**Electric multi-point grease pump**

**Who needs it**
- Maintenance crews on presses, crushers and mill lines, who grease up to 20 bearings with a hand gun. Points get missed, and bearings seize.

**What it must do**
- Feed 20 separate lines. The dose in one must not depend on the back pressure in the others.
- Deliver at least 10 mL/min to each line, with all of them at 35 MPa.
- Run unattended in repeating cycles, and by hand for priming.
- Hold a day's grease: at least 25 L, for about two hours of pumping at that rate.

**Conditions**
- Grease NLGI 0 to 2; dusty, unheated halls down to 0 °C.
- 3,000 hours of pumping before a bearing is due.

**Safety and service**
- Crews fill the tank by hand. With it open, nobody can reach moving parts (ISO 13857), even when leaning on the opening with 200 N.
- The pumping parts of one outlet can be changed with the tank in place.
- Any standard IEC motor of the same size can replace the first, without draining oil or grease.

**Limits**
- Length 750 mm, width 350 mm, height 800 mm, with controls.
- 70 kg empty, for two people to lift.

**What it connects to**
- Steel tube of 6 mm, with ISO 8434-1 S-series ends.
- 380 V three-phase supply with neutral and earth.

**Volume and maker**
- 300 a year.
- A small pump builder that works with castings, machined parts and sheet metal. It has no thread grinder, and its gear hobbing machine has no radial feed.

# The design

## What the brief comes down to

Twenty lines at 10 mL/min make 0.2 L/min, which is little flow at very high pressure. I rate the pump at 40 MPa to keep a margin over 35. The harder problem is the grease: NLGI 2 stands where it is put, so it has to be carried to the pumping parts.

## Twenty doses from one shaft

| Choice | Option | Sized at the limits | Result |
|---|---|---|---|
| Metering | One pump and a progressive distributor | Its pistons work in turn, so one that sticks stops all 20 lines | Out |
| | 20 plungers in a row | Heads of 22 at pitch 24 take 480; with gear (157) and motor (224), 861 long | Over 750 |
| | 20 plungers in a ring round one eccentric | Outlet tips on a circle of 302 | Chosen |
| Drive | Coaxial gear and motor under the pump | About 324 high where a worm gear takes 145; 879 in all | Over 800 |
| | Worm gear, motor lying beside it | 700 high | Chosen |
| Tank | Straight tube on the pump's 222 bore | 25 L need 646 of height above z 243: 889 | Over 800 |
| | Cone, then a wider shell | 311 across, rim at 682.5 | Chosen |
| Base | Cast plate 590 x 245 x 15 | 15.6 kg against 2.9 kg of angle; 71 kg in all | Over 70 |
| | Welded angle 30 x 30 x 4 | 58 kg in all | Chosen |

The control box stands on two uprights above the motor, so it adds no width.

## The plunger and its numbers

A plunger of 8 travels 7 after it has covered its suction hole: π/4 × 8² × 7 = 352 mm³. A four-pole motor at 1,400 rpm through 40:1 gives 35 rpm, and so 12.3 mL/min.

- **Force:** 40 MPa × 50.3 mm² = 2.0 kN on each plunger. Up to seven deliver at once, 18° apart: 2.01 × sin 63° / sin 9° = 11.5 kN on the eccentric's bearing, a 6211.
- **Torque:** 20 × 352 mm³ × 40 MPa / 2π = 45 N m, or about 50 with friction. I estimate 15 for stirring and 30 in the cold.
- **Available:** a 0.55 kW motor gives 3.75 N m. Less 0.25 for bearings and seals, × 40 × 0.65, that is 91 N m.

Springs could draw the plungers back, but stiff grease resists them, and one broken spring starves a bearing unnoticed. Instead an L-section ring on the bearing's outer race hooks behind all twenty heads.

Each plunger is lapped to its own barrel with 0.008 play, and the fit is the seal. The barrel screws into the ring body from outside. A spring pin through a long slot keeps the plunger in it, so both come out together. The weakest ring of the barrel is the thread relief, 16 outside and 12 inside: 40 × (8² + 6²) / (8² − 6²) = 143 MPa. Tightening to 50 N m adds about 50 / (0.2 × 0.018) = 13.9 kN, or 158 MPa along the barrel. Each is far below the core's yield of about 590 MPa, but fatigue at the thread roots, at 2,100 strokes an hour, must be worked out before release. A sprung 5 mm ball in the outlet fitting holds the line's pressure.

## Getting stiff grease down

A scraper clears the wall up to z 545 with a gap of about 4, and two blades pitched at 35° press grease through a perforated partition. A vane on the eccentric pushes it onto the suction holes. Two fixed blades stop the charge from circling with the paddles.

## A worm gear without a thread grinder

The worm is nitrided, which hardly moves it. Its flanks can therefore be finished first and only polished afterwards.

The wheel needs teeth that wrap the worm, so that they bear along lines right across the rim. Hobbing them takes radial feed, which the maker lacks. At 300 a year they can be milled gap by gap.

## Shaft and bearings

The eccentric overhangs the top bearing. That bearing takes 11.5 × 141/106 = 15.3 kN, measured from the foot bearing. A 6307, rated at about 33 kN, lasts some 10 million turns, or about 4,800 hours.

The load turns with the shaft, so it stands still on the inner ring. That ring may slide on the shaft, while the outer one is pressed into the ring body. The ring body then lifts off with its bearing.

## Pieces, materials and processes

| Pieces | Material | Process | What it asks of the shape |
|---|---|---|---|
| Gear housing, ring body, adapter, end cover | Cast iron | Sand cast, machined | Draft, even walls, spigots for location |
| Worm | 31CrMoV9 | Turned, thread chased, nitrided, journals ground | Centres, reliefs at ground seats |
| Worm wheel | CuSn12 | Turned from cast tube, teeth milled | Throated rim, plain hub |
| Main shaft, return ring | 42CrMo4 | Turned, hardened, ground | Reliefs at shoulders |
| Eccentric | C45 | Turned, bored off centre, broached | Keyway on the thick side |
| Barrels, plungers | 16MnCr5, 100Cr6 | Turned, hardened, honed or lapped | Undercut at the bore's end |
| Fittings, tube nuts | C45, 11SMnPb30 | Turned from 17 hexagon, zinc-plated | One bar size |
| Tank neck, cone, lid | DC01 | Spun | Round shapes, no seam at the seal |
| Tank shell | DC01, 1.5 | Rolled, welded, beaded | Straight cylinder |
| Partition, vane, paddle blades | S235 | Laser-cut, vane folded | Flat blanks |
| Scraper, guard | S355 | Laser-cut | Flat blanks |
| Frame | S355, cross bars S235 | Sawn, drilled, welded | Stock sections |
| Box and door | DC01, 1.5 | Laser-cut, folded, powder-coated | Straight bends |

Bought: IEC 71 B14 motor, jaw coupling, bearings, seals, balls, springs, latches, hinges, lock, glands, timer, selector, lamps and switchgear. Bought too, and packed with the pump: 20 relief valves and a main switch.

## Order of assembly

1. Weld and paint the frame, tank and box.
2. Lay the bare worm 8 aside in the housing and lower the shaft past it with its wheel. Press the worm's bearings on from both ends, which brings it into mesh.
3. Shim both shafts to 0.05 to 0.1 of end play. Fit the ring body, whose four nuts are reached from outside.
4. Screw in the barrels with their plungers pushed back. Hold the eccentric 3 short of its seat, push each plunger against the bearing through its barrel, then let the ring's lip drop behind the heads.
5. Fit the vane and outlets; bolt the pump to the frame and add the motor.
6. Fit the tank, O-ring, partition, paddles, guard and lid.
7. Mount and wire the box, fill with oil, prime and run.
8. Pack the relief valves and the main switch with the pump.

## Check against the brief

- **20 independent lines:** met; each has its own plunger.
- **10 mL/min at 35 MPa:** 12.3 by geometry. To be tested with cold NLGI 2, because a plunger uncovers only 2 of its 4 mm suction hole if the ring has to pull it back.
- **Torque at 0 °C:** 50 + 30 = 80 N m against 91; the stirring share and the gear's assumed 65 % are to be tested.
- **25 L:** met. Shell 24.1, cone 4.4 and neck 1.0 give 29.5 L above the partition, or about 29 with the paddles in it. How much stiff grease clings to the unscraped wall above z 545 is to be tested.
- **Cycles and hand running:** met by a repeat timer and a three-position selector.
- **3,000 hours:** met by calculation, with about 4,800 for the top bearing. Wear of wheel and plungers is to be tested.
- **Guarding:** met without load. A 30 mm mesh must stand 120 from moving parts, and it stands 126 away. Under 200 N its webs give about 1 if all share the load. The guard also twists between its two bolts, and a push at one spot bends it more: a single web would give 200 × 130³ / (3 × 210,000 × 52) = 13 at the edge if it stayed elastic, but at 200 × 130 / 20.8 = 1,250 MPa its S355 would yield first. How far the rim and the other webs share that must be worked out, and the guard's free sides propped from the tank's wall unless it stays within the 6 to spare and doesn't yield; the result is then to be tested.
- **Changing one outlet's parts:** met as drawn, from outside. The barrels come out 73 above the motor's axis (198 − 11 − 114); whether they clear a size 80 motor must still be checked.
- **Motor change:** not met. It works only with an IEC 71 motor with the 105 mm B14 face that gives 0.55 kW at 1,400 rpm. Many four-pole motors of this size give only 0.37 kW, which is too little. Four M6 screws hold it, and the worm's seal keeps the oil in. Before release the motor must go up to size 80, where four-pole outputs usually start at 0.55 kW; adapter and coupling must be worked out again for its larger face and its shaft of 19.
- **Dust:** to be tested. The lid's foam seal has a 20 mm gap at the back, so that the tank can breathe.
- **Size:** met as drawn, 670 x 318 x 700 against 750 x 350 x 800; to be worked out again with the size 80 motor.
- **Mass:** met as drawn, 58 kg estimated against 70; to be worked out again with the size 80 motor.
- **Tube and supply:** met; the outlets have ISO 8434-1 6S ends (M14x1.5) for 6 mm tube, and the box has terminals for L1, L2, L3 and N and an earth bar.

Two hazards could hurt people, and parts packed with the pump guard against them:

- The pump itself has no relief valves, and a blocked line would climb past 40 MPa. Twenty valves with ends for the 6 mm tube, set to 44 MPa at most, come with it. One goes into each grease line just outside the pump, before the line is first used.
- The lid has no interlock, and the box has no emergency stop. A lockable four-pole main switch in its own case, with a red handle on yellow, comes with the pump. It is wired into the supply beside the pump, within reach of the tank. It also serves as emergency stop, and is switched off and locked before the lid is opened.

The model still has the IEC 71 motor with its adapter and coupling. The relief valves and the main switch aren't in it yet, and must be added to its parts.

One hazard to the bearings stays open: nothing signals an empty tank, and the pump runs unattended. A low-level switch with a warning lamp must be added.

The trade-off I accept:
- To lift out the worm wheel, the worm must first be freed and laid aside, or the wheel jams under it.

design.py (build123d, millimetres) builds the pieces and their assembly, and ends with product, the parts list, where each made piece names the folder of its shop programs. Part 1 of 5:

FILE: design.py
"""Electric multi-point grease pump: 30 L, 20 outlets of 12 mL/min at 40 MPa, with its timer box.

The motor turns the main shaft at 1400 / 40 = 35 rpm. At each turn a plunger of 8 travels 7 past its suction hole: 0.35 mL, or 12.3 mL/min.
With all outlets at 40 MPa the eccentric takes 50 N m and its bearing 11.5 kN; the paddles take 15 N m in NLGI 2 grease, and 30 when it is cold.
The worm gear gives 90 N m, at a flank pressure of 280 MPa.
It carries no relief valves: each grease line takes its own, set to 44 MPa at most, outside the pump.
The origin lies on the floor under the tank's axis. Names that end in _Z, _TOP or _BOTTOM are heights above the floor.
"""
from math import acos, atan, cos, degrees, hypot, pi, radians, sin, sqrt, tan

from build123d import *


X, Y, Z = Vector(1, 0, 0), Vector(0, 1, 0), Vector(0, 0, 1)

# Standard parts, by the size of their thread or shaft
PITCH = {4: 0.7, 5: 0.8, 6: 1, 8: 1.25, 16: 2}
CLEARANCE = {4: 4.5, 5: 5.5, 6: 6.6, 8: 9}
M6_HOLE = 7  # the coarse clearance, for welded and folded work
HEX_HEADS = {5: (8, 3.5), 6: (10, 4), 8: (13, 5.3), 12: (17, 6)}  # across flats, height
CAP_HEADS = {5: (8.5, 4)}  # diameter, key
PAN_HEADS = {4: (8, 3.1), 5: (9.5, 3.7)}  # diameter, height
NUTS = {5: (8, 4.7), 6: (10, 5.2), 8: (13, 6.8), 16: (24, 14.8)}  # across flats, height
NUT_INSERTS = {6: 1.8, 16: 4.8}  # what a lock nut's collar adds
FOOT_WASHER, CAM_WASHER = (8.4, 16, 1.6), (5.3, 15, 1.2)  # bore, outside, width, as for all rings, seals and bearings
SPRING_WASHER, SPRING_WASHER_GAP = (8.1, 14.8, 2), 1  # DIN 127 B, pressed flat
LOCK_WASHERS = {5: (5.3, 10, 0.6), 6: (6.4, 11, 0.7)}  # DIN 6798 A, pressed flat
KEYS = {14: (5, 5, 3, 2.3), 24: (8, 7, 4, 3.3), 30: (8, 7, 4, 3.3), 32: (10, 8, 5, 3.3)}  # DIN 6885: width, height, depth in shaft and hub
KEYWAY_R, KEY_CHAMFER, HUB_CHAMFER = 0.5, 0.4, 0.8
K6, G6 = 0.007, 0.01  # what a pressed bearing's journal has over its nominal radius, and a sliding seat under it
RELIEF_R, RELIEF_DEPTH, RELIEF_W, RELIEF_RAMP = 0.8, 0.3, 2.5, 15  # DIN 509 E, at the shoulder of each ground seat
CENTRE_D, BEARING_CORNER, LEAD_IN, SEAL_LEAD_IN = 5, 1, 1, 0.4
EDGE_BREAK = 0.5  # on the castings' cut edges that a hand meets

# Frame
ANGLE, ANGLE_T, ANGLE_ROOT = 30, 4, 5  # EN 10056; bolts and joints clear its round root, which isn't drawn
FRAME_L, FRAME_W, FRAME_LEFT = 590, 245, -498
END_RAIL_L, COPE_X = FRAME_W - 2 * ANGLE_T, FRAME_W / 2 - ANGLE  # the end rails are coped into the long ones, so that no seam runs under a nut
STAND_W, STAND_TOP, BOX_TOP = 268, 596, 602
BAR_L, BAR_W, BAR_T = STAND_W - ANGLE_T, 30, 5  # cross bars behind the box
ANGLE_GAUGE = 17  # DIN 997: from the heel to the bolts, whose nuts then clear the angle's root
FOOT_BOLT_X, FOOT_BOLT_Y = 71.5, FRAME_W / 2 - ANGLE_GAUGE

# Worm gear, 40 : 1, right-handed
MODULE, TEETH, PRESSURE_ANGLE, BACKLASH = 2.5, 40, 20, 0.2
WORM_PD, WORM_THREAD_L, WORM_SHANK_D = 30, 44, 23
WORM_COLLAR_D, WORM_COLLAR_L = 26, 8
LEAD, LEAD_ANGLE = pi * MODULE, degrees(atan(MODULE / WORM_PD))
THREAD_START = -LEAD / 4  # where a gap passes the keyway's side, so that one faces the wheel
WHEEL_PD, WHEEL_D, WHEEL_W = MODULE * TEETH, 108, 24
WHEEL_HUB_D, WHEEL_HUB_L, WHEEL_BORE = 54, 36, 32
CENTRES, THROAT_R = (WORM_PD + WHEEL_PD) / 2, WORM_PD / 2 - MODULE
WORM_Y, WORM_Z = -CENTRES, 114
WORM_BEARING, WORM_CONE_W, WORM_CUP_W, WORM_SEAL = (20, 47, 15.25), 14, 12, (20, 35, 7)  # 30204, DIN 3760
WORM_SHOULDER_X, WORM_STEP_X = 53.5, -86
COUPLING_D, COUPLING_HUB_L, COUPLING_GAP = 30, 14.5, 13  # jaw coupling, size 14
SPIDER_T, SPIDER_LEG_W, SPIDER_EYE, SPIDER_BORE = 10, 6, 15, 10
SPIDER_PIP_D, SET_SCREW = 3, (4, 6)
WORM_END_X, WORM_TAIL_X = WORM_STEP_X - COUPLING_HUB_L, WORM_SHOULDER_X + WORM_CONE_W + 1
MOTOR_KEY_L, WORM_KEY_L, WHEEL_KEY_L, ECCENTRIC_KEY_L, PADDLE_KEY_L = 20, 12, 28, 20, 28

# Gear housing, parted at y = 0
DRAFT, CAST_FILLET, CAST_EDGE = tan(radians(1)), 2.5, 3
FOOT_L, FOOT_TOP, FOOT_EDGE = 180, 43, 1.5
FOOT_T, TUBE_H = FOOT_TOP - ANGLE, WORM_Z - ANGLE
FOOT_CROWN = FOOT_T + FRAME_W / 2 * DRAFT  # the foot's top rises to the parting
WASHER_SEAT_X, WASHER_SEAT_Y, WASHER_SEAT_R = FOOT_BOLT_X - 10, FOOT_BOLT_Y - 20, 10
WASHER_FLAT_Y, WASHER_RUN_OUT = WASHER_SEAT_Y + WASHER_SEAT_R, 3
TUBE_D, COLLAR_D = 78, 93
COLLAR_ROOT_X, COLLAR_X, HOUSING_X = 51, 54, 78.5
PEDESTAL_R, PEDESTAL_TOE_R, PEDESTAL_TOE_H, PEDESTAL_TOP = 49, 58, 3.5, 55

# Its wheel drum, cored room and oil ports
DRUM_R, DRUM_BOTTOM, DRUM_KNEE_R = 74, 74, 14
HOUSING_TOP, HOUSING_WALL = 175, 10
SUMP_R, SUMP_Z, ROOM_R = 45, 64, DRUM_R - HOUSING_WALL
MOUTH_R, MOUTH_Z, TUBE_BORE, ROOM_X = 56, 160, 60, 52
END_THREAD = 5, 11  # size and depth, as for all tapped holes
SHIM_T, SHIM_HOLE = 0.5, 6  # the worm's gaskets and the main shaft's shim are picked from 0.3 to 0.8 thick, to leave 0.05 to 0.1 of end play
OIL_PAD_W, OIL_PAD_Y, OIL_PAD_TOP = 28, 79, 152
DRAIN_Z, LEVEL_Z, FILLER_Z = 42, 112, 138
PLUG_D, PLUG_PITCH, PLUG_THREAD_L, PLUG_HOLE_L = 12, 1.5, 19, 34
PLUG_L, PLUG_WASHER = 12, (12.2, 17, 1.5)
BREATHER_H, BREATHER_BORE, BREATHER_HOLE = 11, 3, 2
SPOT_FACE_D, SPOT_FACE_L = 20, 2
DRAIN_Y, DRAIN_L, DRAIN_RIB_D = FRAME_W / 2 - SPOT_FACE_L, 100, 22  # the drain runs in a rib, from under the foot bearing to the back of the foot

# Its square top flange, on which the ring body lies metal to metal; the nuts are under its corners, clear of the worm tube's collars
FLANGE_W, FLANGE_R, FLANGE_T, FLANGE_ROOT_T, FLANGE_FILLET = 149, 100, 10.5, 11.5, 2
REGISTER_D, REGISTER_L, REGISTER_CHAMFER = 116, 10, 2.7
BODY_O_RING, BODY_O_RING_Z = (115.5, 2), HOUSING_TOP - 0.8  # a 115 x 2, as it is stretched on the register; it lies in the chamfer
BODY_STUD_R, BODY_STUD_D, BODY_STUD_L, BODY_STUD_END = 90, 8, 18, 12  # GB/T 899; each end has 12 of thread
NUT_SEAT_Z, NUT_SEAT_D, NUT_SEAT_R = HOUSING_TOP - 8.5, 63, 112  # each nut's seat is a circle about a centre outside the flange
JACK_D, JACK_R, JACK_ANGLE = 6, 81.5, 11  # two screws in these threads lift the ring body off its register

# Adapter and end cover
B14_D, B14_SPIGOT_D, B14_SPIGOT_L, B14_SCREW_R = 105, 70, 2.5, 42.5  # IEC 71 B14
B14_THREAD, INPUT_D, INPUT_L = (6, 12), 14, 30
SEAT_X, MOTOR_X = HOUSING_X + SHIM_T, -143.5
ADAPTER_L, ADAPTER_NECK_D, ADAPTER_FLANGE_T = -MOTOR_X - SEAT_X, 58, 9.5
ADAPTER_FOOT_D, ADAPTER_FOOT_T, ADAPTER_SCREW_R = 86, 7.5, 36
NECK_END, NECK_FILLET, EDGE_R = ADAPTER_L - ADAPTER_FLANGE_T, 2, 1
ACCESS_THREAD, ACCESS_PROUD, ACCESS_X, ACCESS_TILT = (8, 10), 3, -105, 60
COVER_D, COVER_T, COVER_SCREW_R = 73, 6.5, 30

# Their insides
ADAPTER_BORE, RECESS_FLOOR = 42, ADAPTER_L - B14_SPIGOT_L - 0.5
SEAL_END, SEAL_WEB_D, SEAL_WEB_T = 2.5, 30, 3
SPIGOT_R, SPIGOT_BORE, SPIGOT_L = WORM_BEARING[1] / 2 - 0.02, 41, SEAT_X - WORM_SHOULDER_X - WORM_BEARING[2]
SPIGOT = [(SPIGOT_BORE / 2, -SPIGOT_L), (SPIGOT_R - 0.5, -SPIGOT_L), (SPIGOT_R, 0.5 - SPIGOT_L), (SPIGOT_R, 0)]  # bears on the worm bearing's outer ring
COVER_MOUTH = 48, SPIGOT_L - 1.5  # diameter and depth of the bore's run-out at the cover's end
COVER_DISH = [(0, -2), (SPIGOT_BORE / 2 - 1, -2, 3)]  # as cast
WORM_KEY_X, MOTOR_KEY_X, WEEP_HOLE = (WORM_END_X + WORM_STEP_X) / 2, MOTOR_X + INPUT_L / 2, 6

# Motor; lengths count from its flange
MOTOR_L, STATOR_D = 224, 110
FIN_D, FIN_T, FINS_FROM, FINS_TO = 130, 2, 35, 146
TOP_FINS, SIDE_FINS = (9, 9), (6, 10)  # count and pitch
RIB_T, RIB_L, RIB_PITCH = 3, 120, 76
SPUR_L, SPURS = 12, (98, 85.5)
FOOT_BOSSES, BOSS_W, BOSS_HOLE, SIDE_HOLE_Y = (70.5, 109.5), 13, (5, 7), 38.5
SIDE_BOSS, TOP_BOSS = (-37, 36, 20, 26, 5), (-49, 28, 14, 24, 3)  # x, y, length, height, corner
EARTH_BOSS_AT, EARTH_BOSS_D, EARTH_BOSS_R, EARTH_BOSS_HOLE = 101, 6, 62, (3.3, 5)
PLATE_BOSSES, PLATE_BOSS_D, PLATE_BOSS_R, PLATE_BOSS_HOLE = ((-18, 0), (58, 120)), 5, 64, (2.5, 5)
SHIELD_D, SHIELD_FROM, SHIELD_SEAM = 117, 24, 31
FLANGE_STEP_D, FLANGE_STEP_L = 103, 3.5
TIE_BOLT_R, TIE_THREAD = 59.5, (5, 17)
EAR_W, EAR_ROOT, EARS = 11, 9, ((22, 41), (140, 148))  # from and to, at each end shield
COWL_D, COWL_STEP_D, COWL_END_D, COWL_T = 135, 130.5, 100, 1
COWL_FROM, COWL_SCREW, COWL_STEP, COWL_CONE = 148, 155, 181, 207
TERMINAL_BOX, TERMINAL_BOX_AT, TERMINAL_RIM, TERMINAL_LID_T = 76, 73, 96, 5

# Its back and inside
CASE_THREAD, CASE_POST_D, MOTOR_GLAND_R = (4, 10), 11, 81
TERMINAL_FLOOR, TERMINAL_WALL, TERMINAL_SCREW_PITCH = 62, 3, 63
TERMINAL_BOARD_W, TERMINAL_BOARD_Y, TERMINAL_BOARD_SUNK, MOTOR_PIN_PITCH = 44, 20, 9, 10
ROTOR_D, ROTOR_FROM, ROTOR_TO = 66, 60, 130
ROTOR_SHAFT_D, AIR_GAP = 15, 0.3
FAN_D, FAN_HUB_D, FAN_T, FAN_BLADES = 110, 28, 2, 7
FAN_FROM = COWL_STEP + 3
GRILLE_HOLE, GRILLE_PITCH, GRILLE_ROWS = 6.5, 9, 9

# Main shaft
FOOT_BEARING, TOP_BEARING, CAM_BEARING = (30, 62, 17.25), (35, 80, 21), (55, 100, 21)  # 30206 in oil, 6307 above it, 6211 in grease
FOOT_CONE_W, FOOT_CUP_W, MAIN_SEAL = 16, 14, (35, 52, 7)
FOOT_SEAT_D, TOP_SEAT_D = FOOT_BEARING[1] - 0.03, TOP_BEARING[1] - 0.03  # N7: the load goes round with the eccentric
TOP_JOURNAL_D = TOP_BEARING[0] - 2 * G6  # g6: the load stands still on the inner ring, which slides off the shaft with the ring body
FOOT_WELL_D, FOOT_WELL_L = 52, 11
SHAFT_BOTTOM, SHAFT_TOP, SHAFT_D, SHAFT_COLLAR_D = 49, 316, 30, 44
SHAFT_THREAD, SHAFT_UNDERCUT = 16, (1.5, 5, 30)  # DIN 76 B: depth, width, ramp
SPACER_D, SPACER_Z = 39, SHAFT_BOTTOM + FOOT_BEARING[2]
WHEEL_BOTTOM, WHEEL_TOP = WORM_Z - WHEEL_HUB_L / 2, WORM_Z + WHEEL_HUB_L / 2
TOP_BEARING_Z, SHAFT_SHIM = 153, (36, 45, SHIM_T)  # DIN 988, between the shaft's collar and the inner ring; its bore clears the collar's fillet
SHAFT_COLLAR_TOP, TOP_SEAT_Z = TOP_BEARING_Z - SHIM_T, TOP_BEARING_Z + TOP_BEARING[2]
PADDLE_Z, PADDLE_HUB, PADDLE_BORE, PADDLE_WASHER = 246, 40, 24, (17, 40, 6)
PADDLE_SEAT_TOP = PADDLE_Z + PADDLE_HUB - 2

# Eccentric and feed vane
THROW, ECCENTRIC_Z, CAM_BEARING_Z, VANE_Z = 5, 188, 190, 214.3
ECCENTRIC_D, ECCENTRIC_H = 64, VANE_Z - ECCENTRIC_Z
SUPPORT_RING = 55.2, 68, 3  # DIN 988, between the bearing's inner ring and the vane
VANE_L, VANE_W, VANE_T, VANE_BORE = 156, 52, 3, SHAFT_D + 0.5
VANE_BEND_Y, VANE_FLAP, VANE_FLAP_FROM, VANE_RISE = 30, 20, 36, 40
VANE_THREAD, VANE_SCREWS = (5, 11), [(19, 14), (19, -14)]
VANE_TOP, CIRCLIP_PLAY = VANE_Z + VANE_T, 0.3  # the circlip enters its groove over a vane of the thickest sheet
CIRCLIP_Z, CIRCLIP_GROOVE_D, CIRCLIP_GROOVE_W, CIRCLIP_T = VANE_TOP + CIRCLIP_PLAY, 28.6, 1.6, 1.5  # DIN 471

# Ring body and outlets
OUTLETS, OUTLET_Z, OUTLET_TIP_R = 20, 198, 151
BODY_R, BODY_Z, BODY_BOTTOM, NECK_BOTTOM = 112, HOUSING_TOP, 178, 212
PORT_SEAT_R, PORT_WASHER = 111, (18.2, 22, 1.5)  # DIN 7603; it seals the chamber, which is without pressure
BARREL_HEAD_D, BARREL_HEAD_L, BARREL_AF, BARREL_COLLAR_L = 22, 6.5, 19, 1.5
BARREL_R = PORT_SEAT_R + PORT_WASHER[2]
FITTING_R = BARREL_R + BARREL_HEAD_L
FITTING_AF, FITTING_HEX_L, FITTING_L = 17, 7, 21
NUT_THREAD, NUT_PITCH, NUT_L, LINE_D = 14, 1.5, 20.5, 6  # outlet ISO 8434-1 6S
NUT_NECK = 11.8, 3  # diameter and width

# Inside the ring body
BODY_TOP, CHAMBER_R, CHAMBER_Z, CHAMBER_FILLET = 240, 94.5, 187, 1.5
BOSS_R, BOSS_BOTTOM, BODY_EYE_D = 50, TOP_BEARING_Z - 1, 40
RACE_RECESS_D, RACE_RECESS_L = 70, 1.5  # clears the top bearing's inner ring
PARTITION_SCREW_R, PARTITION_THREAD, NECK_THREAD = 100, (6, 15), (4, 10)
PORT_D, PORT_PITCH, PORT_L, PORT_FACE_D = 18, 1.5, PORT_SEAT_R - CHAMBER_R + 2, BARREL_HEAD_D + 1

# Pump elements and return ring
BARREL_L, BARREL_NOSE_D, BARREL_THREAD_L, HONED_L = 43.5, 13, 12, 29  # the nose tilts in its port, to hook the plunger in from outside
BARREL_UNDERCUT, BARREL_FILLET = (1, 2 * PORT_PITCH, 30), 0.5  # depth, width and ramp
RUN_OUT_D, RUN_OUT_L = 8.8, 3  # reamer, hone and plunger run out into an undercut at the bore's end
SUCTION_R, SUCTION_D = 91, 4
PLUNGER_D, PLUNGER_L, PLUNGER_PLAY = 8, 45, 0.008  # each plunger is lapped to its barrel and stays with it
HEAD_D, HEAD_L, HEAD_CROWN, HEAD_EDGE = 13, 4, 60, 0.6  # the crown keeps the thrust near the plunger's axis
PLUNGER_NECK_D, PLUNGER_FILLET, STEM_FROM = 7.4, 0.8, 11
KEEPER_R, KEEPER_D, KEEPER_L, KEEPER_WALL, KEEPER_SLIT = 71.5, 2, 12, 0.4, 0.3  # spring pin ISO 8752 across the nose, which keeps the plunger in its barrel
SLOT_W, SLOT_FROM, SLOT_TO = 2.5, 14, 38  # the pin meets neither end in work; a hooked plunger lets its barrel out 11.5, and the thread is free at 10.5
DELIVERY_ANGLE = degrees(acos((SUCTION_R + SUCTION_D / 2 - PLUNGER_L - CAM_BEARING[1] / 2) / THROW))  # from the suction hole's closing to the stroke's end
STUD_D, STUD_PITCH, STUD_L, STUD_O_RING = 12, 1.5, 11, (9.3, 2.2)  # the fitting's stud end, ISO 6149-2, for 63 MPa
STUD_NECK_D, STUD_NECK_L, STUD_NECK_FILLET = 9.7, 2, 0.5
STUD_THREAD_L, STUD_HOLE_L, STUD_HOLE_POINT = 12.2, 14.5, 140  # its port in the barrel, after ISO 6149-1; the tap's lead lies past the stud's last full turn
STUD_CONE_D, STUD_CONE_L, STUD_CONE_SLOPE = 13.8, 2.4, tan(radians(15))  # the cone shuts the O-ring in, and the hexagon bears on steel
BALL_D, BALL_LIFT, PASSAGE_D = 5, 1, 3
BALL_SEAT_R = FITTING_R - STUD_HOLE_L - (STUD_D - STUD_PITCH - PASSAGE_D) / 2 / tan(radians(STUD_HOLE_POINT / 2))
BALL_R = BALL_SEAT_R + sqrt(BALL_D**2 - PASSAGE_D**2) / 2
GUIDE_D, GUIDE_L, BALL_ROOM_D, BALL_ROOM_L = 9.5, 3, 6.5, 6  # a nose on the stud guides the ball
SPRING_D, SPRING_WIRE, SPRING_FREE_L = 4.4, 0.4, 7.9  # DIN 2098; the ball lifts at 2 bar, and the plunger can drive out air with 3.9
SPRING_POCKET_D, SPRING_POCKET_L = 5, 8.5  # from the nose's tip, short of the stud's neck
SPRING_R, SPRING_END_R = BALL_R + sqrt(BALL_D**2 - (SPRING_D - 2 * SPRING_WIRE) ** 2) / 2, FITTING_R - STUD_L - GUIDE_L + SPRING_POCKET_L
NUT_THREAD_L, NUT_HOLE_L, NUT_BORE = 12, 14.5, LINE_D + 0.2
CONE_MOUTH_R, CONE_SLOPE, LINE_STOP, LINE_BORE = 4.05, tan(radians(12)), 7, LINE_D + 0.1  # 24 degree cone and tube stop of ISO 8434-1
CUTTING_RING_D, CUTTING_RING_L, CUTTING_RING_NOSE, CUTTING_RING_BEVEL = 10, 7.5, 2, 1.25
RETURN_Z, RETURN_SEAT_Z, RETURN_BOTTOM = CAM_BEARING_Z + CAM_BEARING[2], OUTLET_Z + HEAD_D / 2 + 0.5, OUTLET_Z + PLUNGER_NECK_D / 2 + PLUNGER_FILLET
RETURN_R, RETURN_LIP_R, RETURN_TOP = 63, 55.2, RETURN_Z + 2.5  # so wide that a barrel doesn't seat unless its plunger is hooked in
RETURN_BORE, RETURN_SEAT_D = 90, CAM_BEARING[1] - 0.04

# Tank, lid and rating plate
TANK_R, NECK_R, TANK_T = 155.5, 112.5, 1.5
CONE_BOTTOM, CONE_TOP, TANK_TOP = 269, 347, 682.5
CONE_FOOT_R, CONE_BEND_R = NECK_R + TANK_T, 2 * TANK_T
CONE_LEAN = atan((TANK_R - CONE_FOOT_R) / (CONE_TOP - CONE_BOTTOM))
BEAD_H, BEAD_W, NECK_BEAD_Z, TANK_BEADS_Z = 3, 9, 248.5, (378, 671.5)
NECK_SCREW_Z, NECK_HOLE = 219, 4.5
TANK_SPIGOT_R, O_RING_SEAT = NECK_R - TANK_T - 0.2, 5.4  # the partition presses the O-ring into a chamfer of the ring body, against the neck
O_RING_Z, O_RING_BORE, O_RING_CORD = BODY_TOP - 1.65, 214.7, 4  # a 212 x 4, as it is stretched on the ring body
LID_R, LID_T, LID_BOTTOM, LID_Z, LID_TOP = 159, 1.2, 676.5, 686, 700  # LID_Z is its underside over the tank's rim
LID_SEAL_W, LID_SEAL_T, LID_VENT = 9, 5, 20  # the latches draw the rim 1.5 into it, with 150 N each; the tank breathes between its ends
LID_FLAT_R, LID_SLOPE = 27, 9
LID_EDGE = 0.3  # the skirt's rim, by which the lid is lifted, is broken on both sides
PLATE_W, PLATE_H, PLATE_T, PLATE_Z = 136, 93, 0.5, 514.5
RIVET_D, RIVET_HOLE, RIVET_INSET = 2.5, 2.7, 6

# Filling port at the back of the cone: grease that is pumped in from below traps no air
FILL_ANGLE, FILL_Z, FILL_HOLE = 90, 286, 16
FILL_D, FILL_PITCH, FILL_CORE, FILL_THREAD_L = 13.16, 1.337, 11.8, 13  # G1/4, ISO 228
SOCKET_D, SOCKET_L, SOCKET_PLAY, SOCKET_EDGE = 21, 19, 0.3, 0.5
FILL_WASHER = 13.3, 18, 1.5
NIPPLE_STUD_L, NIPPLE_AF, NIPPLE_HEX_L = 9.5, 22, 5  # button head, DIN 3404
NIPPLE_D, NIPPLE_L, NIPPLE_HEAD_L, NIPPLE_NECK_D = 22, 12, 3.5, 15
NIPPLE_BORE, NIPPLE_MOUTH, NIPPLE_SUNK = 8, 5, 0.5
CAP_WALL, CAP_GRIP, CAP_LIP = 2, 0.4, 0.5

# Toggle latches; _OUT is from the tank's wall and _DROP under the pivot
LATCH_Z, PIVOT_OUT, LATCH_PIN_D, LATCH_SWING = 652, 10, 3, 130
BASE_W, BASE_L, BASE_T = 14, 52, 1.5
BASE_CHEEK = [(0, 4), (PIVOT_OUT + 2.5, 2.5, 2), (PIVOT_OUT + 2.5, -2.5, 2), (0, -9)]
LEVER_W, LEVER_L, LEVER_T, LEVER_SLOT = 17.2, 63, 1.4, (2.8, 17)
LEVER_BACK = [(9.5, -LEVER_L), (2.8, -50), (5.2, -33), (13.8, -12), (13.8, -3)]  # its knee lies on the base
LEVER_CHEEK = [(4.5, 3.5, 3), (13.5, 3.5, 3.5), (13.5, -12), (4.5, -33), (1.8, -33), (1.8, -12)]
LOOP_OUT, LOOP_PIN_DROP = 7.5, 15  # shut, the loop pulls 2.5 past the pivot
LOOP_L, LOOP_W, LOOP_WIRE, LOOP_CORNER_R = 35, 22.4, 2.5, 2.2
EYE_OUT, EYE_DROP = 9.5, 35
EYE_D, EYE_HOLE, EYE_T, EYE_FOOT = 12.5, 6.5, 2, 10
HOOK_W, HOOK_T, HOOK_REACH = 14, 1.5, 20
HOOK_LIP, HOOK_FLARE = 7, 20

# Partition, paddles and guard
PARTITION_D, PARTITION_BORE, PARTITION_T = 221, 33, 3
PARTITION_HOLE, PARTITION_RINGS = 14, ((30, 9), (48, 16), (66, 22), (84, 28))  # radius and count
BLADE_L, BLADE_W, BLADE_T, BLADE_CORNER_R = 84, 46, 4, 6
BLADE_PITCH, BLADE_Z = 35, 263
SCRAPER_T, SCRAPER_GAP, SCRAPER_TOP, SCRAPER_ARM_W = 10, 4, 545, 32
SCRAPER_WIDTHS = 18, 18, 12  # at the neck, at the cone's top and at the tip
LUG_W, LUG_TOP, LUG_BOLT_R, WELD_NUT = 40, 661, 136, (6, 11, 5)
LUG_BOLTS = [(0, -LUG_BOLT_R), (0, LUG_BOLT_R)]
FIXED_BAR_L, FIXED_BAR_W, FIXED_BAR_T = 296, 40, 10
FIXED_BLADE_L, FIXED_BLADE_R = 330, 65
GUARD_D, GUARD_T, GUARD_RIM, GUARD_Z = 300, 5, 8, LUG_TOP + FIXED_BAR_T  # the 30 L lie under it
GUARD_MESH, GUARD_WEB, GUARD_CELLS = 30, 5, (4, 8)  # ISO 13857: a mesh of 30 stands 120 from what moves

# Control box; its pieces have x to the right, y up and z from the back toward the door
BOX_W, BOX_H, BOX_D, BOX_T = 250, 300, 150, 1.5
DOOR_D, DOOR_GAP, DOOR_H = 18, 1.5, BOX_H + 2  # its flanges pass the ends of the box's rims by 1
SHELL_D = BOX_D - DOOR_D - DOOR_GAP
DOOR_SIDE_L, DOOR_END_L = DOOR_H - 2 * BOX_T - 0.8, BOX_W - BOX_T  # the flanges close the corners to a gap of 0.4

# On the door
TIMER, TIMER_UP, TIMER_PROUD = 72, 72, 10
WINDOW_W, WINDOW_UP, WINDOW_LOW, WINDOW_BOW = 55, 28, 4.5, 5
WINDOW_SUNK, WINDOW_RIM, WINDOW_T = 2, 2.5, 1.2
FLAP_SEAM, SEAM_W, SEAM_DEPTH = [(-TIMER / 2, -3.5), (0, -10), (TIMER / 2, -3.5)], 0.5, 0.6
DEVICE_PITCH, DEVICE_UP = 60, -73
LENS_D, LENS_H, LENS_EDGE = 26.5, 14, 2.5
LAMP_BEZEL_D, LAMP_BEZEL_H, LAMP_BEZEL_T = 28.5, 8, 0.5
BEZEL_D, BEZEL_LIP_D, BEZEL_H, BEZEL_FLOOR = 29.5, 26.5, 12, 6
KNOB_D, KNOB_H, GRIP_W, GRIP_H = 24.4, 13, 6, 25
CARRIER_D, LEGEND_W, LEGEND_FROM, LEGEND_TO = 30, 27, 16.5, 32
LEGEND_BACK_T, LEGEND_T = 1, 3
LABEL_W, LABEL_H, LABEL_T, LABEL_DROP = 24, 10, 0.8, 23
LOCK_X, LOCK_TURNED = 80, 9
ROSE_D, ROSE_T, WING_HUB_D, WING_HUB_H = 28, 4, 23, 9
WING_L, WING_TIP_L, WING_H, WING_T = 50, 42, 22, 7

# Behind the door
TIMER_CUTOUT, TIMER_CASE, TIMER_DEEP = 68, 67.4, 76
CLIP_WALL, CLIP_L = 4, 10
DEVICE_HOLE, DEVICE_D, NOTCH_W, OVER_NOTCH = 22.5, 22, 3.2, 24.1
LAMP_THREAD_L, LAMP_L, LAMP_BACK_D = 18, 38, 20
LAMP_HEAD_D, LAMP_HEAD_H = LAMP_BEZEL_D - 2 * LAMP_BEZEL_T, 4
LAMP_NUT = DEVICE_D, 27, 8  # thread, across flats and height, as for all ring nuts
SELECTOR_L, SELECTOR_STEM_D, SELECTOR_STEM_L, SELECTOR_THROW = 20, 8, 12, 45
CONTACTS_W, CONTACTS_H, CONTACTS_FROM, CONTACTS_TO = 30, 40, 22, 48
LOCK_D, LOCK_AF, LOCK_PLAY, LOCK_THROW = 19, 16, 0.3, 90
LOCK_NUT, SPINDLE_D, SPINDLE_SQUARE, CAM_THREAD = (LOCK_D, 22, 4), 12, 8, (5, 12)
CAM_L, CAM_W, CAM_T, CAM_DEPTH = 40, 20, 4, BOX_D - SHELL_D + BOX_T
CAM_RAMP_FROM, CAM_TIP_L, CAM_EDGE_T = 22, 3.5, 0.6

# Gutter, gasket, hinges and glands
GUTTER, RIM_H, BEND_RELIEF = 12, 12.5, 3
RIM_W = BOX_W - 2 * GUTTER - 2 * BOX_T
GASKET_W, GASKET_T, GASKET_CORNER_R = 10, 8, 3
GASKET_LINE = [size - 2 * GUTTER - BOX_T for size in (BOX_W, BOX_H)]
HINGE_L, HINGE_UP, HINGE_OUT, HINGE_BACK = 100, 80, 3.2, 4.5
LEAF_T, BOX_LEAF_W, DOOR_LEAF_W, LEAF_ROOT, LEAF_RELIEF = 1.5, 22, 20.5, 0.8, 0.5
KNUCKLE_D, KNUCKLE_L, HINGE_PIN_D, DOOR_SWING = 5.4, 20, 3, 120
HINGE_SCREW_BACK, HINGE_SCREW_PITCH = 13, 38
CLINCH_HOLE, CLINCH_SHANK, CLINCH_D, CLINCH_H = 5.4, 0.9, 7.9, 2
SUPPLY_X, OUTGOING_X, GLAND_DEPTH = -34, 26, 40
GLAND_D, GLAND_HOLE, GLAND_THREAD_L, GLAND_BORE = 20, 20.5, 9, 14
GLAND_AF, GLAND_HEX_L, GLAND_GRIP, GLAND_SEAL = 24, 4, 16, (7, 24)
GLAND_NUT, CABLE_D, GLAND_PLUG_D = (GLAND_D, 26, 5), 10, 12

# Mounting plate and switchgear
BOX_BOLTS, STANDOFFS, STANDOFF_D, STANDOFF_L = (160, 258), (202, 196), 7.1, 10
PANEL_W, PANEL_H, PANEL_T = 216, 266, 2
PANEL_CORNER_R, PANEL_HOLE, RAIL_SCREW_D = 5, 6, 4
PANEL_EARTH, BOX_EARTH, DOOR_EARTH, EARTH_STUD_D = (-80, -80), (-80, 40), (-94, -73), 5
EARTH_RING_SEAT, EARTH_RING_T = LOCK_WASHERS[5][2], 0.8  # a ring terminal lies between each stud's washer and nut
DIN_W, DIN_BACK_W, DIN_H, DIN_T = 35, 27, 7.5, 1  # top-hat rails EN 60715
DIN_L, DIN_SCREWS, UPPER_ROW, LOWER_ROW = 86, 60, 48, -91
TERMINAL_RAIL_L, TERMINAL_RAIL_X = 110, -6
CLAW_H, CLAW_BITE, SCREW_WELL_D, SCREW_WELL_L = 5, 0.6, 7, 5
POLE, BREAKER_H, BREAKER_SCREWS = 18, 81, 64
BREAKER_SIDE = [(BREAKER_H / 2, 44), (22.5, 44), (22.5, 62)]  # half of a device's outline (y, z), from its shoulder to its front
TOGGLE_UP, TOGGLE_T, TOGGLE_H = 5, 6, 10
CONTACTOR_POLE, CONTACTOR_W, CONTACTOR_H, CONTACTOR_SCREWS = 10.5, 45, 74, 58
CONTACTOR_SIDE = [(CONTACTOR_H / 2, 58), (20, 58), (20, 75)]
OVERLOAD_H, OVERLOAD_FACE_H, OVERLOAD_SHOULDER, OVERLOAD_FRONT = 45, 28, 66, 80
OVERLOAD_PIN, OVERLOAD_DIAL, OVERLOAD_RESET = (2.5, 10), (12, 2, -10), (6, 4, 12)  # diameter, length, x
TERMINAL_W, TERMINAL_H, TERMINAL_WELLS, TERMINAL_WELL_D = 6.2, 42, 14, 4
TERMINAL_SIDE = [(TERMINAL_H / 2, 28), (12, 39)]
END_CLAMP_W, END_CLAMP_SIDE = 6, [(TERMINAL_H / 2, 12), (8, 28)]
CARRIER_W, EARTH_BAR_L, EARTH_BAR_H, EARTH_WAY = 40, 37, 9, 7
ENTRY, EARTH_ENTRY = 20.5, 14  # where wires go in, over the rail
CONTACTOR_ENTRY, AUXILIARY_ENTRY, COIL_ENTRY = 34, 55, 9
BREAKER_X, CONTROL_BREAKER_X = -72, 47
CONTACTOR_X, EARTH_BAR_X = CONTROL_BREAKER_X + (POLE + CONTACTOR_W) / 2, OUTGOING_X - (3 * TERMINAL_W + CARRIER_W) / 2
SUPPLY_TERMINALS_X = EARTH_BAR_X - (CARRIER_W + 4 * TERMINAL_W) / 2

# Ducts and wiring
DUCT_W, DUCT_H, DUCT_T = 25, 50, 1.2
DUCT_SLOT, DUCT_PITCH, DUCT_SILL = 5, 10, 8
DUCT_END, DUCT_GAP, DUCT_BARB, DUCT_GROOVE = 20, 1.5, 0.5, (DUCT_H - 3, DUCT_H - 2)
TOP_DUCT_L, RISER_L, LOW_DUCT_L, LOW_DUCT_X = 190, 117, 130, -30
LOW_DUCT_Y, TOP_DUCT_Y = (UPPER_ROW + side * ((RISER_L + DUCT_W) / 2 + DUCT_GAP) for side in (-1, 1))
FERRULE, WIRE_PITCH, LANES = 5, 4, (-5, 0, 5)  # lanes lie across a duct
STARTER_WAY, LOOM_Z = -48, DIN_H + COIL_ENTRY  # the first level way under the overload relay; the loom's height over the plate
LOOM_X, LOOM_Y, LOOM_BEND, TIMER_WAY = -94, -24, 24, 16  # on the door
LOOM_LIFT, LOOM_FREE_L, WALL_TIE = 8.5, 136, (99, 113)  # the wall tie is the last hold in the box
MOUNT_W, MOUNT_T, MOUNT_BRIDGE, MOUNT_SLOT = 19, 1.5, (8, 5, 4.5), (4, 1.7)
TIMER_PINS, LAMP_PINS, SWITCH_PINS = (0, -TIMER_CASE / 2, 6 - TIMER_DEEP), (0, 9, 6 - LAMP_L), (0, 19, 10 - CONTACTS_TO)  # the middle of each row of terminals
PIN_PITCH, CONTACT_PITCH, FEED_WAY = 8, 16, DEVICE_UP - 36  # the selector's feed runs level under it

# The motor cable's way from the box to the terminal box
CABLE_WAY = [(-345, 45, 234), (-357, 40, 205), (-369, 33, 172), (-373, 25, 140), (-345, 17, 112)]


# ---------------------------------------------------------------- sketches and features that recur

def put(at, way=Z, x=None):
    """The place whose z runs along way."""
    return Plane(origin=at, z_dir=way, x_dir=x).location


def polar(r, angle, z=0):
    return Vector(r * cos(radians(angle)), r * sin(radians(angle)), z)


def radial(r, angle, z):
    """The place on the circle r whose z points outward."""
    return put(polar(r, angle, z), polar(1, angle), polar(1, angle + 90))


def spot(place, x=0, y=0, z=0):
    return (place * Pos(x, y, z)).position


def circle(count, start=0):
    return [start + 360 * k / count for k in range(count)]


def row(count, pitch):
    return [pitch * (k - (count - 1) / 2) for k in range(count)]


def corners(w, h):
    return [(i * w / 2, j * h / 2) for j in (-1, 1) for i in (-1, 1)]


def mirrored(points):
    """The points of an outline's right half, followed by those of its left one."""
    return [*points, *[(-p[0], *p[1:]) for p in points[::-1]]]


def outline(points, plane=Plane.XY):
    """A sketch through points (u, v), or (u, v, radius) where the corner is rounded."""
    with BuildSketch(plane) as sketch:
        with BuildLine():
            Polyline(*[p[:2] for p in points], close=True)
        make_face()
        for u, v, radius in (p for p in points if len(p) == 3):
            fillet(sketch.vertices().sort_by_distance((u, v, 0))[0], radius)
    return sketch.sketch


def section(points, zero=0):
    """Half section (r, z) of a round piece whose origin lies at the height zero."""
    return outline([(p[0], p[1] - zero, *p[2:]) for p in points], Plane.XZ)


def folded(points, t, radius):
    """Outline of a sheet t thick that lies left of the line through points, bent with that inner radius."""
    line = [Vector(*p) for p in points]
    normals = [Z.cross(b - a).normalized() for a, b in zip(line, line[1:])]
    near, far = [], []
    for p, m, n in zip(line, [normals[0], *normals], [*normals, normals[-1]]):
        q, turn = p + (m + n) * (t / (1 + m.dot(n))), m.cross(n).Z
        near.append((p.X, p.Y, radius + t * (turn > 0)) if abs(turn) > 1e-6 else (p.X, p.Y))
        far.append((q.X, q.Y, radius + t * (turn < 0)) if abs(turn) > 1e-6 else (q.X, q.Y))
    return near + far[::-1]


def drilled(d, depth, thread=0, thread_depth=0):
    """The room of a hole from z = 0 downward, with the drill's point and the thread at its major diameter."""
    mouth = [(thread / 2, 0), (thread / 2, -thread_depth), (d / 2, -thread_depth)] if thread else [(d / 2, 0)]
    with BuildPart() as hole:
        revolve(section([(0, 0), *mouth, (d / 2, -depth), (0, -depth - 0.3 * d)]), Axis.Z)
    return hole.part


def tapped(size, depth):
    return drilled(round(size - PITCH[size], 1), depth + 3 * PITCH[size], size, depth)


def seat(d, depth, lead_in=LEAD_IN):
    """The room of a bore with its lead-in, from z = 0 downward."""
    with BuildPart() as bore:
        revolve(section([(0, 0), (d / 2 + lead_in, 0), (d / 2, -lead_in), (d / 2, -depth), (0, -depth)]), Axis.Z)
    return bore.part


def rod(d, z0, z1):
    with BuildPart() as part:
        with Locations((0, 0, (z0 + z1) / 2)):
            Cylinder(d / 2, abs(z1 - z0))
    return part.part


def block(x0, x1, y0, y1, z0, z1, radius=0):
    """A block between those faces, its edges along z rounded."""
    with BuildPart() as part:
        with Locations(((x0 + x1) / 2, (y0 + y1) / 2, (z0 + z1) / 2)):
            Box(abs(x1 - x0), abs(y1 - y0), abs(z1 - z0))
        if radius:
            fillet(part.edges().filter_by(Axis.Z), radius)
    return part.part


def slab(w, h, z0, z1, radius=0):
    return block(-w / 2, w / 2, -h / 2, h / 2, z0, z1, radius)


def hexagon(af, z0, z1):
    """Hexagon bar with its corners turned off at 30 degrees."""
    r, edge = 0.6 * af, 0.1 * af * tan(radians(30))
    with BuildPart() as part:
        with BuildSketch(Plane.XY.offset(z0)):
            RegularPolygon(af / 2, 6, major_radius=False)
        extrude(amount=z1 - z0)
        revolve(section([(0, z0), (af / 2 - 0.1, z0), (r - 0.1, z0 + edge), (r - 0.1, z1 - edge), (af / 2 - 0.1, z1), (0, z1)]), Axis.Z, mode=Mode.INTERSECT)
    return part.part


def join(shape, *places):
    """Adds shape to the piece being built, at each place."""
    with Locations(*(places or [Pos()])):
        add(shape)


def cut(shape, *places):
    """Takes shape from the piece being built, at each place."""
    with Locations(*(places or [Pos()])):
        add(shape, mode=Mode.SUBTRACT)


def key_place(d, z):
    """Where the key lies in a shaft of diameter d along z: on its +x side."""
    return put((d / 2 - KEYS[d][2], 0, z), X, Z)


def relief(r, shoulder, way, depth=RELIEF_DEPTH, width=RELIEF_W, ramp=RELIEF_RAMP):
    """Rising points of the undercut between a seat and its shoulder; the seat lies above it (way 1) or below (-1). In a bore the depth is negative."""
    root, floor = round(r - depth, 1), round(width - abs(depth) / tan(radians(ramp)), 1)
    return [(root, shoulder, RELIEF_R), (root, shoulder + way * floor), (r, shoulder + way * width)][::way]


def centre_hole(end, way):
    """Points of the 60 degree centre in a shaft's lower (way 1) or upper (-1) end."""
    return [(0, end + way * CENTRE_D / 2 / tan(radians(30))), (CENTRE_D / 2, end)][::way]


def keyway(shaft_d, length):
    """The room of a key in its shaft, with the floor at z = 0."""
    width, height, _, _ = KEYS[shaft_d]
    with BuildPart() as room:
        with BuildSketch():
            SlotOverall(length, width)
        extrude(amount=height)
        fillet(room.edges().group_by(Axis.Z)[0], KEYWAY_R)
    return room.part


def keyed_bore(d, z0, z1):
    width, _, _, depth = KEYS[d]
    with BuildPart() as bore:
        revolve(section([(0, z0), (d / 2 + HUB_CHAMFER, z0), (d / 2, z0 + HUB_CHAMFER), (d / 2, z1 - HUB_CHAMFER), (d / 2 + HUB_CHAMFER, z1), (0, z1)]), Axis.Z)
        join(block(0, d / 2 + depth, -width / 2, width / 2, z0, z1))
    return bore.part


# ---------------------------------------------------------------- places

FRAME_X, STAND_X = FRAME_LEFT + FRAME_L / 2, FRAME_LEFT + STAND_W / 2
FOOT_BOLTS = corners(2 * FOOT_BOLT_X, 2 * FOOT_BOLT_Y)
WORM = put((0, WORM_Y, WORM_Z), X, -Z)
SPIDER = WORM * Pos(0, 0, WORM_END_X - COUPLING_GAP / 2)
COUPLING_HUBS = [SPIDER * Rot(a, 0, 0) * Pos(0, 0, COUPLING_GAP / 2) for a in circle(2)]
HUB_SCREW = radial(COUPLING_D / 2, 0, COUPLING_HUB_L / 2)
MOTOR = put((MOTOR_X, WORM_Y, WORM_Z), X, Y)
ADAPTER = put((-SEAT_X, WORM_Y, WORM_Z), -X, -Y)
COVER = put((SEAT_X, WORM_Y, WORM_Z), X, -Y)
ADAPTER_SCREWS = [Pos(polar(ADAPTER_SCREW_R, a)) for a in circle(4, 45)]
COVER_SCREWS = [Pos(polar(COVER_SCREW_R, a)) for a in circle(3)]
SOLE = Pos(0, 0, -ANGLE)  # takes a place of the product to the gear housing's own axes
HOUSING_ENDS = [(SOLE * place * Pos(0, 0, -SHIM_T), screws) for place, screws in ((COVER, COVER_SCREWS), (ADAPTER, ADAPTER_SCREWS))]
TUBE_PLANE, TUBE_AXIS = Plane((0, WORM_Y, TUBE_H), X, Z), Axis((0, WORM_Y, TUBE_H), X)
FOOT_PLAN = [(side * p[0], side * p[1], *p[2:]) for side in (1, -1) for p in ((FOOT_L / 2, -FRAME_W / 2, 3), (FOOT_L / 2 + FRAME_W / 2 * DRAFT, 0), (FOOT_L / 2, FRAME_W / 2, 3))]
FOOT_BROW = [(FOOT_L / 2 + (FRAME_W / 2 - y) * DRAFT, y, FOOT_CROWN - y * DRAFT if y < WASHER_FLAT_Y else FOOT_T)
             for y in (0, WASHER_FLAT_Y - WASHER_RUN_OUT, WASHER_FLAT_Y, FRAME_W / 2)]  # half of a long upper edge, from the parting over the washer's seat
MOTOR_SCREWS = [Pos(polar(B14_SCREW_R, a)) for a in circle(4, 45)]
ACCESS_PLUG, WEEP = radial(ADAPTER_NECK_D / 2, -ACCESS_TILT, -ACCESS_X - SEAT_X), radial(ADAPTER_NECK_D / 2, -90, -WORM_KEY_X - SEAT_X)
TIE_ANGLES = circle(3, 60)
TIE_BOLTS = [Pos(polar(TIE_BOLT_R, a, -EARS[0][0])) for a in TIE_ANGLES]
COWL_SCREWS = [radial(COWL_D / 2, a, -COWL_SCREW) for a in circle(3)]
TERMINAL_LID = put((TERMINAL_RIM, 0, -TERMINAL_BOX_AT), X, Y)
TERMINAL_SCREWS = [Pos(x, y) for x, y in corners(TERMINAL_SCREW_PITCH, TERMINAL_SCREW_PITCH)]
MOTOR_GLAND = put((MOTOR_GLAND_R, 0, -TERMINAL_BOX_AT - TERMINAL_BOX / 2), -Z, Y)
OIL_PORTS = [put((0, y, z), Y, X) for y, z in ((DRAIN_Y, DRAIN_Z), (OIL_PAD_Y, LEVEL_Z), (OIL_PAD_Y, FILLER_Z))]
PORTS = circle(OUTLETS)
BODY_PORTS = [radial(PORT_SEAT_R, a, OUTLET_Z - BODY_Z) for a in PORTS]
FLANGE_CORNERS, FLANGE_SIDES = circle(4), circle(4, 45)
BODY_STUDS, JACK_HOLES = [polar(BODY_STUD_R, a) for a in FLANGE_CORNERS], [polar(JACK_R, a) for a in circle(2, JACK_ANGLE)]

PARTITION_SCREWS = [polar(PARTITION_SCREW_R, a) for a in circle(6)]
NECK_SCREWS = circle(4, 45)
FILL_WAY = polar(cos(CONE_LEAN), FILL_ANGLE, -sin(CONE_LEAN))
FILL_PORT = put(polar(CONE_FOOT_R + (FILL_Z - CONE_BOTTOM) * tan(CONE_LEAN), FILL_ANGLE, FILL_Z), FILL_WAY, polar(1, FILL_ANGLE + 90))
NIPPLE = FILL_PORT * Pos(0, 0, SOCKET_L + FILL_WASHER[2])
RIVETS = [(degrees(u / TANK_R) - 90, v) for u, v in corners(PLATE_W - 2 * RIVET_INSET, PLATE_H - 2 * RIVET_INSET)]
LATCHES = [Rot(0, 0, a) * Pos(TANK_R, 0, LATCH_Z) for a in circle(2)]
LUG_R = sqrt((TANK_R - TANK_T) ** 2 - (LUG_W / 2) ** 2)
BOX = put((STAND_X, FRAME_W / 2 - ANGLE - BAR_T, BOX_TOP - BOX_H / 2), -Y, X)
DOOR = BOX * Pos(0, 0, BOX_D)
PANEL = BOX * Pos(0, 0, STANDOFF_L + PANEL_T)
RAILS = [*[Pos(x, UPPER_ROW) for x in row(2, PANEL_W - DIN_L)], Pos(TERMINAL_RAIL_X, LOWER_ROW)]
TOP_DUCT, RISER, LOW_DUCT = Pos(0, TOP_DUCT_Y) * Rot(0, 0, 180), Pos(0, UPPER_ROW) * Rot(0, 0, 90), Pos(LOW_DUCT_X, LOW_DUCT_Y)
RAIL_SCREWS = [spot(rail, x) for rail in RAILS for x in row(2, DIN_SCREWS)]
DUCT_SCREWS = [spot(duct, x) for duct, length in ((TOP_DUCT, TOP_DUCT_L), (RISER, RISER_L), (LOW_DUCT, LOW_DUCT_L)) for x in row(2, length - 2 * DUCT_END)]
Q1, Q2, K1 = (PANEL * Pos(x, UPPER_ROW, DIN_H) for x in (BREAKER_X, CONTROL_BREAKER_X, CONTACTOR_X))
X1, PE, X2 = (PANEL * Pos(x, LOWER_ROW, DIN_H) for x in (SUPPLY_TERMINALS_X, EARTH_BAR_X, OUTGOING_X))
END_CLAMPS = [device * Pos(side * (width + END_CLAMP_W) / 2, 0) for device, width, side in (
    (Q1, 3 * POLE, -1), (Q1, 3 * POLE, 1), (Q2, POLE, -1), (K1, CONTACTOR_W, 1), (X1, 4 * TERMINAL_W, -1), (X2, 3 * TERMINAL_W, 1))]
EARTH_STUDS = [PANEL * Pos(*PANEL_EARTH), DOOR * put((*DOOR_EARTH, -BOX_T), -Z), BOX * put((BOX_T - BOX_W / 2, *BOX_EARTH), X)]
HINGES = [BOX * Pos(-BOX_W / 2 - HINGE_OUT, y, SHELL_D - HINGE_BACK) * Rot(-90, 0, 0) for y in (-HINGE_UP, HINGE_UP)]
HINGE_SCREWS = [put((HINGE_OUT, HINGE_SCREW_BACK, z), -X) for z in row(3, HINGE_SCREW_PITCH)]
HINGE_NUTS = [hinge * screw for hinge in HINGES for screw in HINGE_SCREWS]
GLANDS = [BOX * put((x, -BOX_H / 2, GLAND_DEPTH), -Y, X) for x in (SUPPLY_X, OUTGOING_X)]
TIMER_AT, LOCK = DOOR * Pos(0, TIMER_UP), DOOR * Pos(LOCK_X, 0)
LOCK_KNOB, CAM_SCREW = LOCK * Rot(0, 0, -LOCK_TURNED), put((0, 0, -CAM_DEPTH - CAM_T), -Z)
RED_LAMP, SELECTOR, GREEN_LAMP = (DOOR * Pos(k * DEVICE_PITCH, DEVICE_UP) for k in (-1, 0, 1))
TIE_MOUNTS = [BOX * put((BOX_T - BOX_W / 2, *WALL_TIE), X, Y),
              *[DOOR * put((x, LOOM_Y + y, -BOX_T), -Z, way) for x, y, way in ((LOOM_X, LOOM_BEND, Y), (LOOM_X / 2, 0, X), (0, LOOM_BEND, Y))]]


def plunger_r(angle):
    """Where the head of the plunger at that angle bears on the eccentric's bearing, which is drawn toward +x."""
    centre = polar(THROW, angle)
    return centre.X + sqrt((CAM_BEARING[1] / 2 + HEAD_CROWN) ** 2 - centre.Y**2) - HEAD_CROWN


# ---------------------------------------------------------------- frame

def angle_bar(length):
    """Equal angle along x, its heel on the axis, its legs toward +y and -z."""
    with BuildPart() as bar:
        extrude(outline([(0, 0), (0, -ANGLE), (ANGLE_T, -ANGLE), (ANGLE_T, -ANGLE_T), (ANGLE, -ANGLE_T), (ANGLE, 0)], Plane.YZ), length / 2, both=True)
    return bar.part


def rail_holes(side):
    return [(side * (x - FRAME_X), FRAME_W / 2 - FOOT_BOLT_Y) for x in (-FOOT_BOLT_X, FOOT_BOLT_X)]


def long_rail(side):
    with BuildPart() as rail:
        add(angle_bar(FRAME_L))
        cut(rod(CLEARANCE[8], -ANGLE_T, 0), *rail_holes(side))
    return rail.part


def make_front_rail():
    return long_rail(1)


def make_back_rail():
    return long_rail(-1)


def make_end_rail():
    with BuildPart() as rail:
        add(angle_bar(END_RAIL_L))
        cut([block(side * COPE_X, side * FRAME_W, 0, ANGLE, -ANGLE_T, 0) for side in (-1, 1)])
        steps = rail.edges().filter_by(Axis.Y).filter_by_position(Axis.Z, -ANGLE_T, -ANGLE_T).sort_by(Axis.X)
        chamfer([steps[0], steps[-1]], ANGLE_ROOT)
    return rail.part


def make_upright():
    return angle_bar(STAND_TOP - ANGLE)


def make_cross_bar():
    with BuildPart() as bar:
        add(slab(BAR_L, BAR_W, -BAR_T, 0))
        with GridLocations(BOX_BOLTS[0], 0, 2, 1):
            Hole(M6_HOLE / 2)
    return bar.part


# ---------------------------------------------------------------- worm gear

def oil_pad():
    """It stands on the foot, and is drafted from the parting."""
    face = OIL_PAD_Y + SPOT_FACE_L
    with BuildPart() as pad:
        for y, grow in ((0, 2 * face * DRAFT), (face, 0)):
            with BuildSketch(Plane((0, y, FOOT_T), X, -Y)):
                Rectangle(OIL_PAD_W + 2 * grow, OIL_PAD_TOP - FOOT_TOP + grow, align=(Align.CENTER, Align.MIN))
        loft()
        fillet([edge for edge in pad.edges() if edge.center().Y > 1 and edge.center().Z > FOOT_T + 1], CAST_EDGE)
    return pad.part
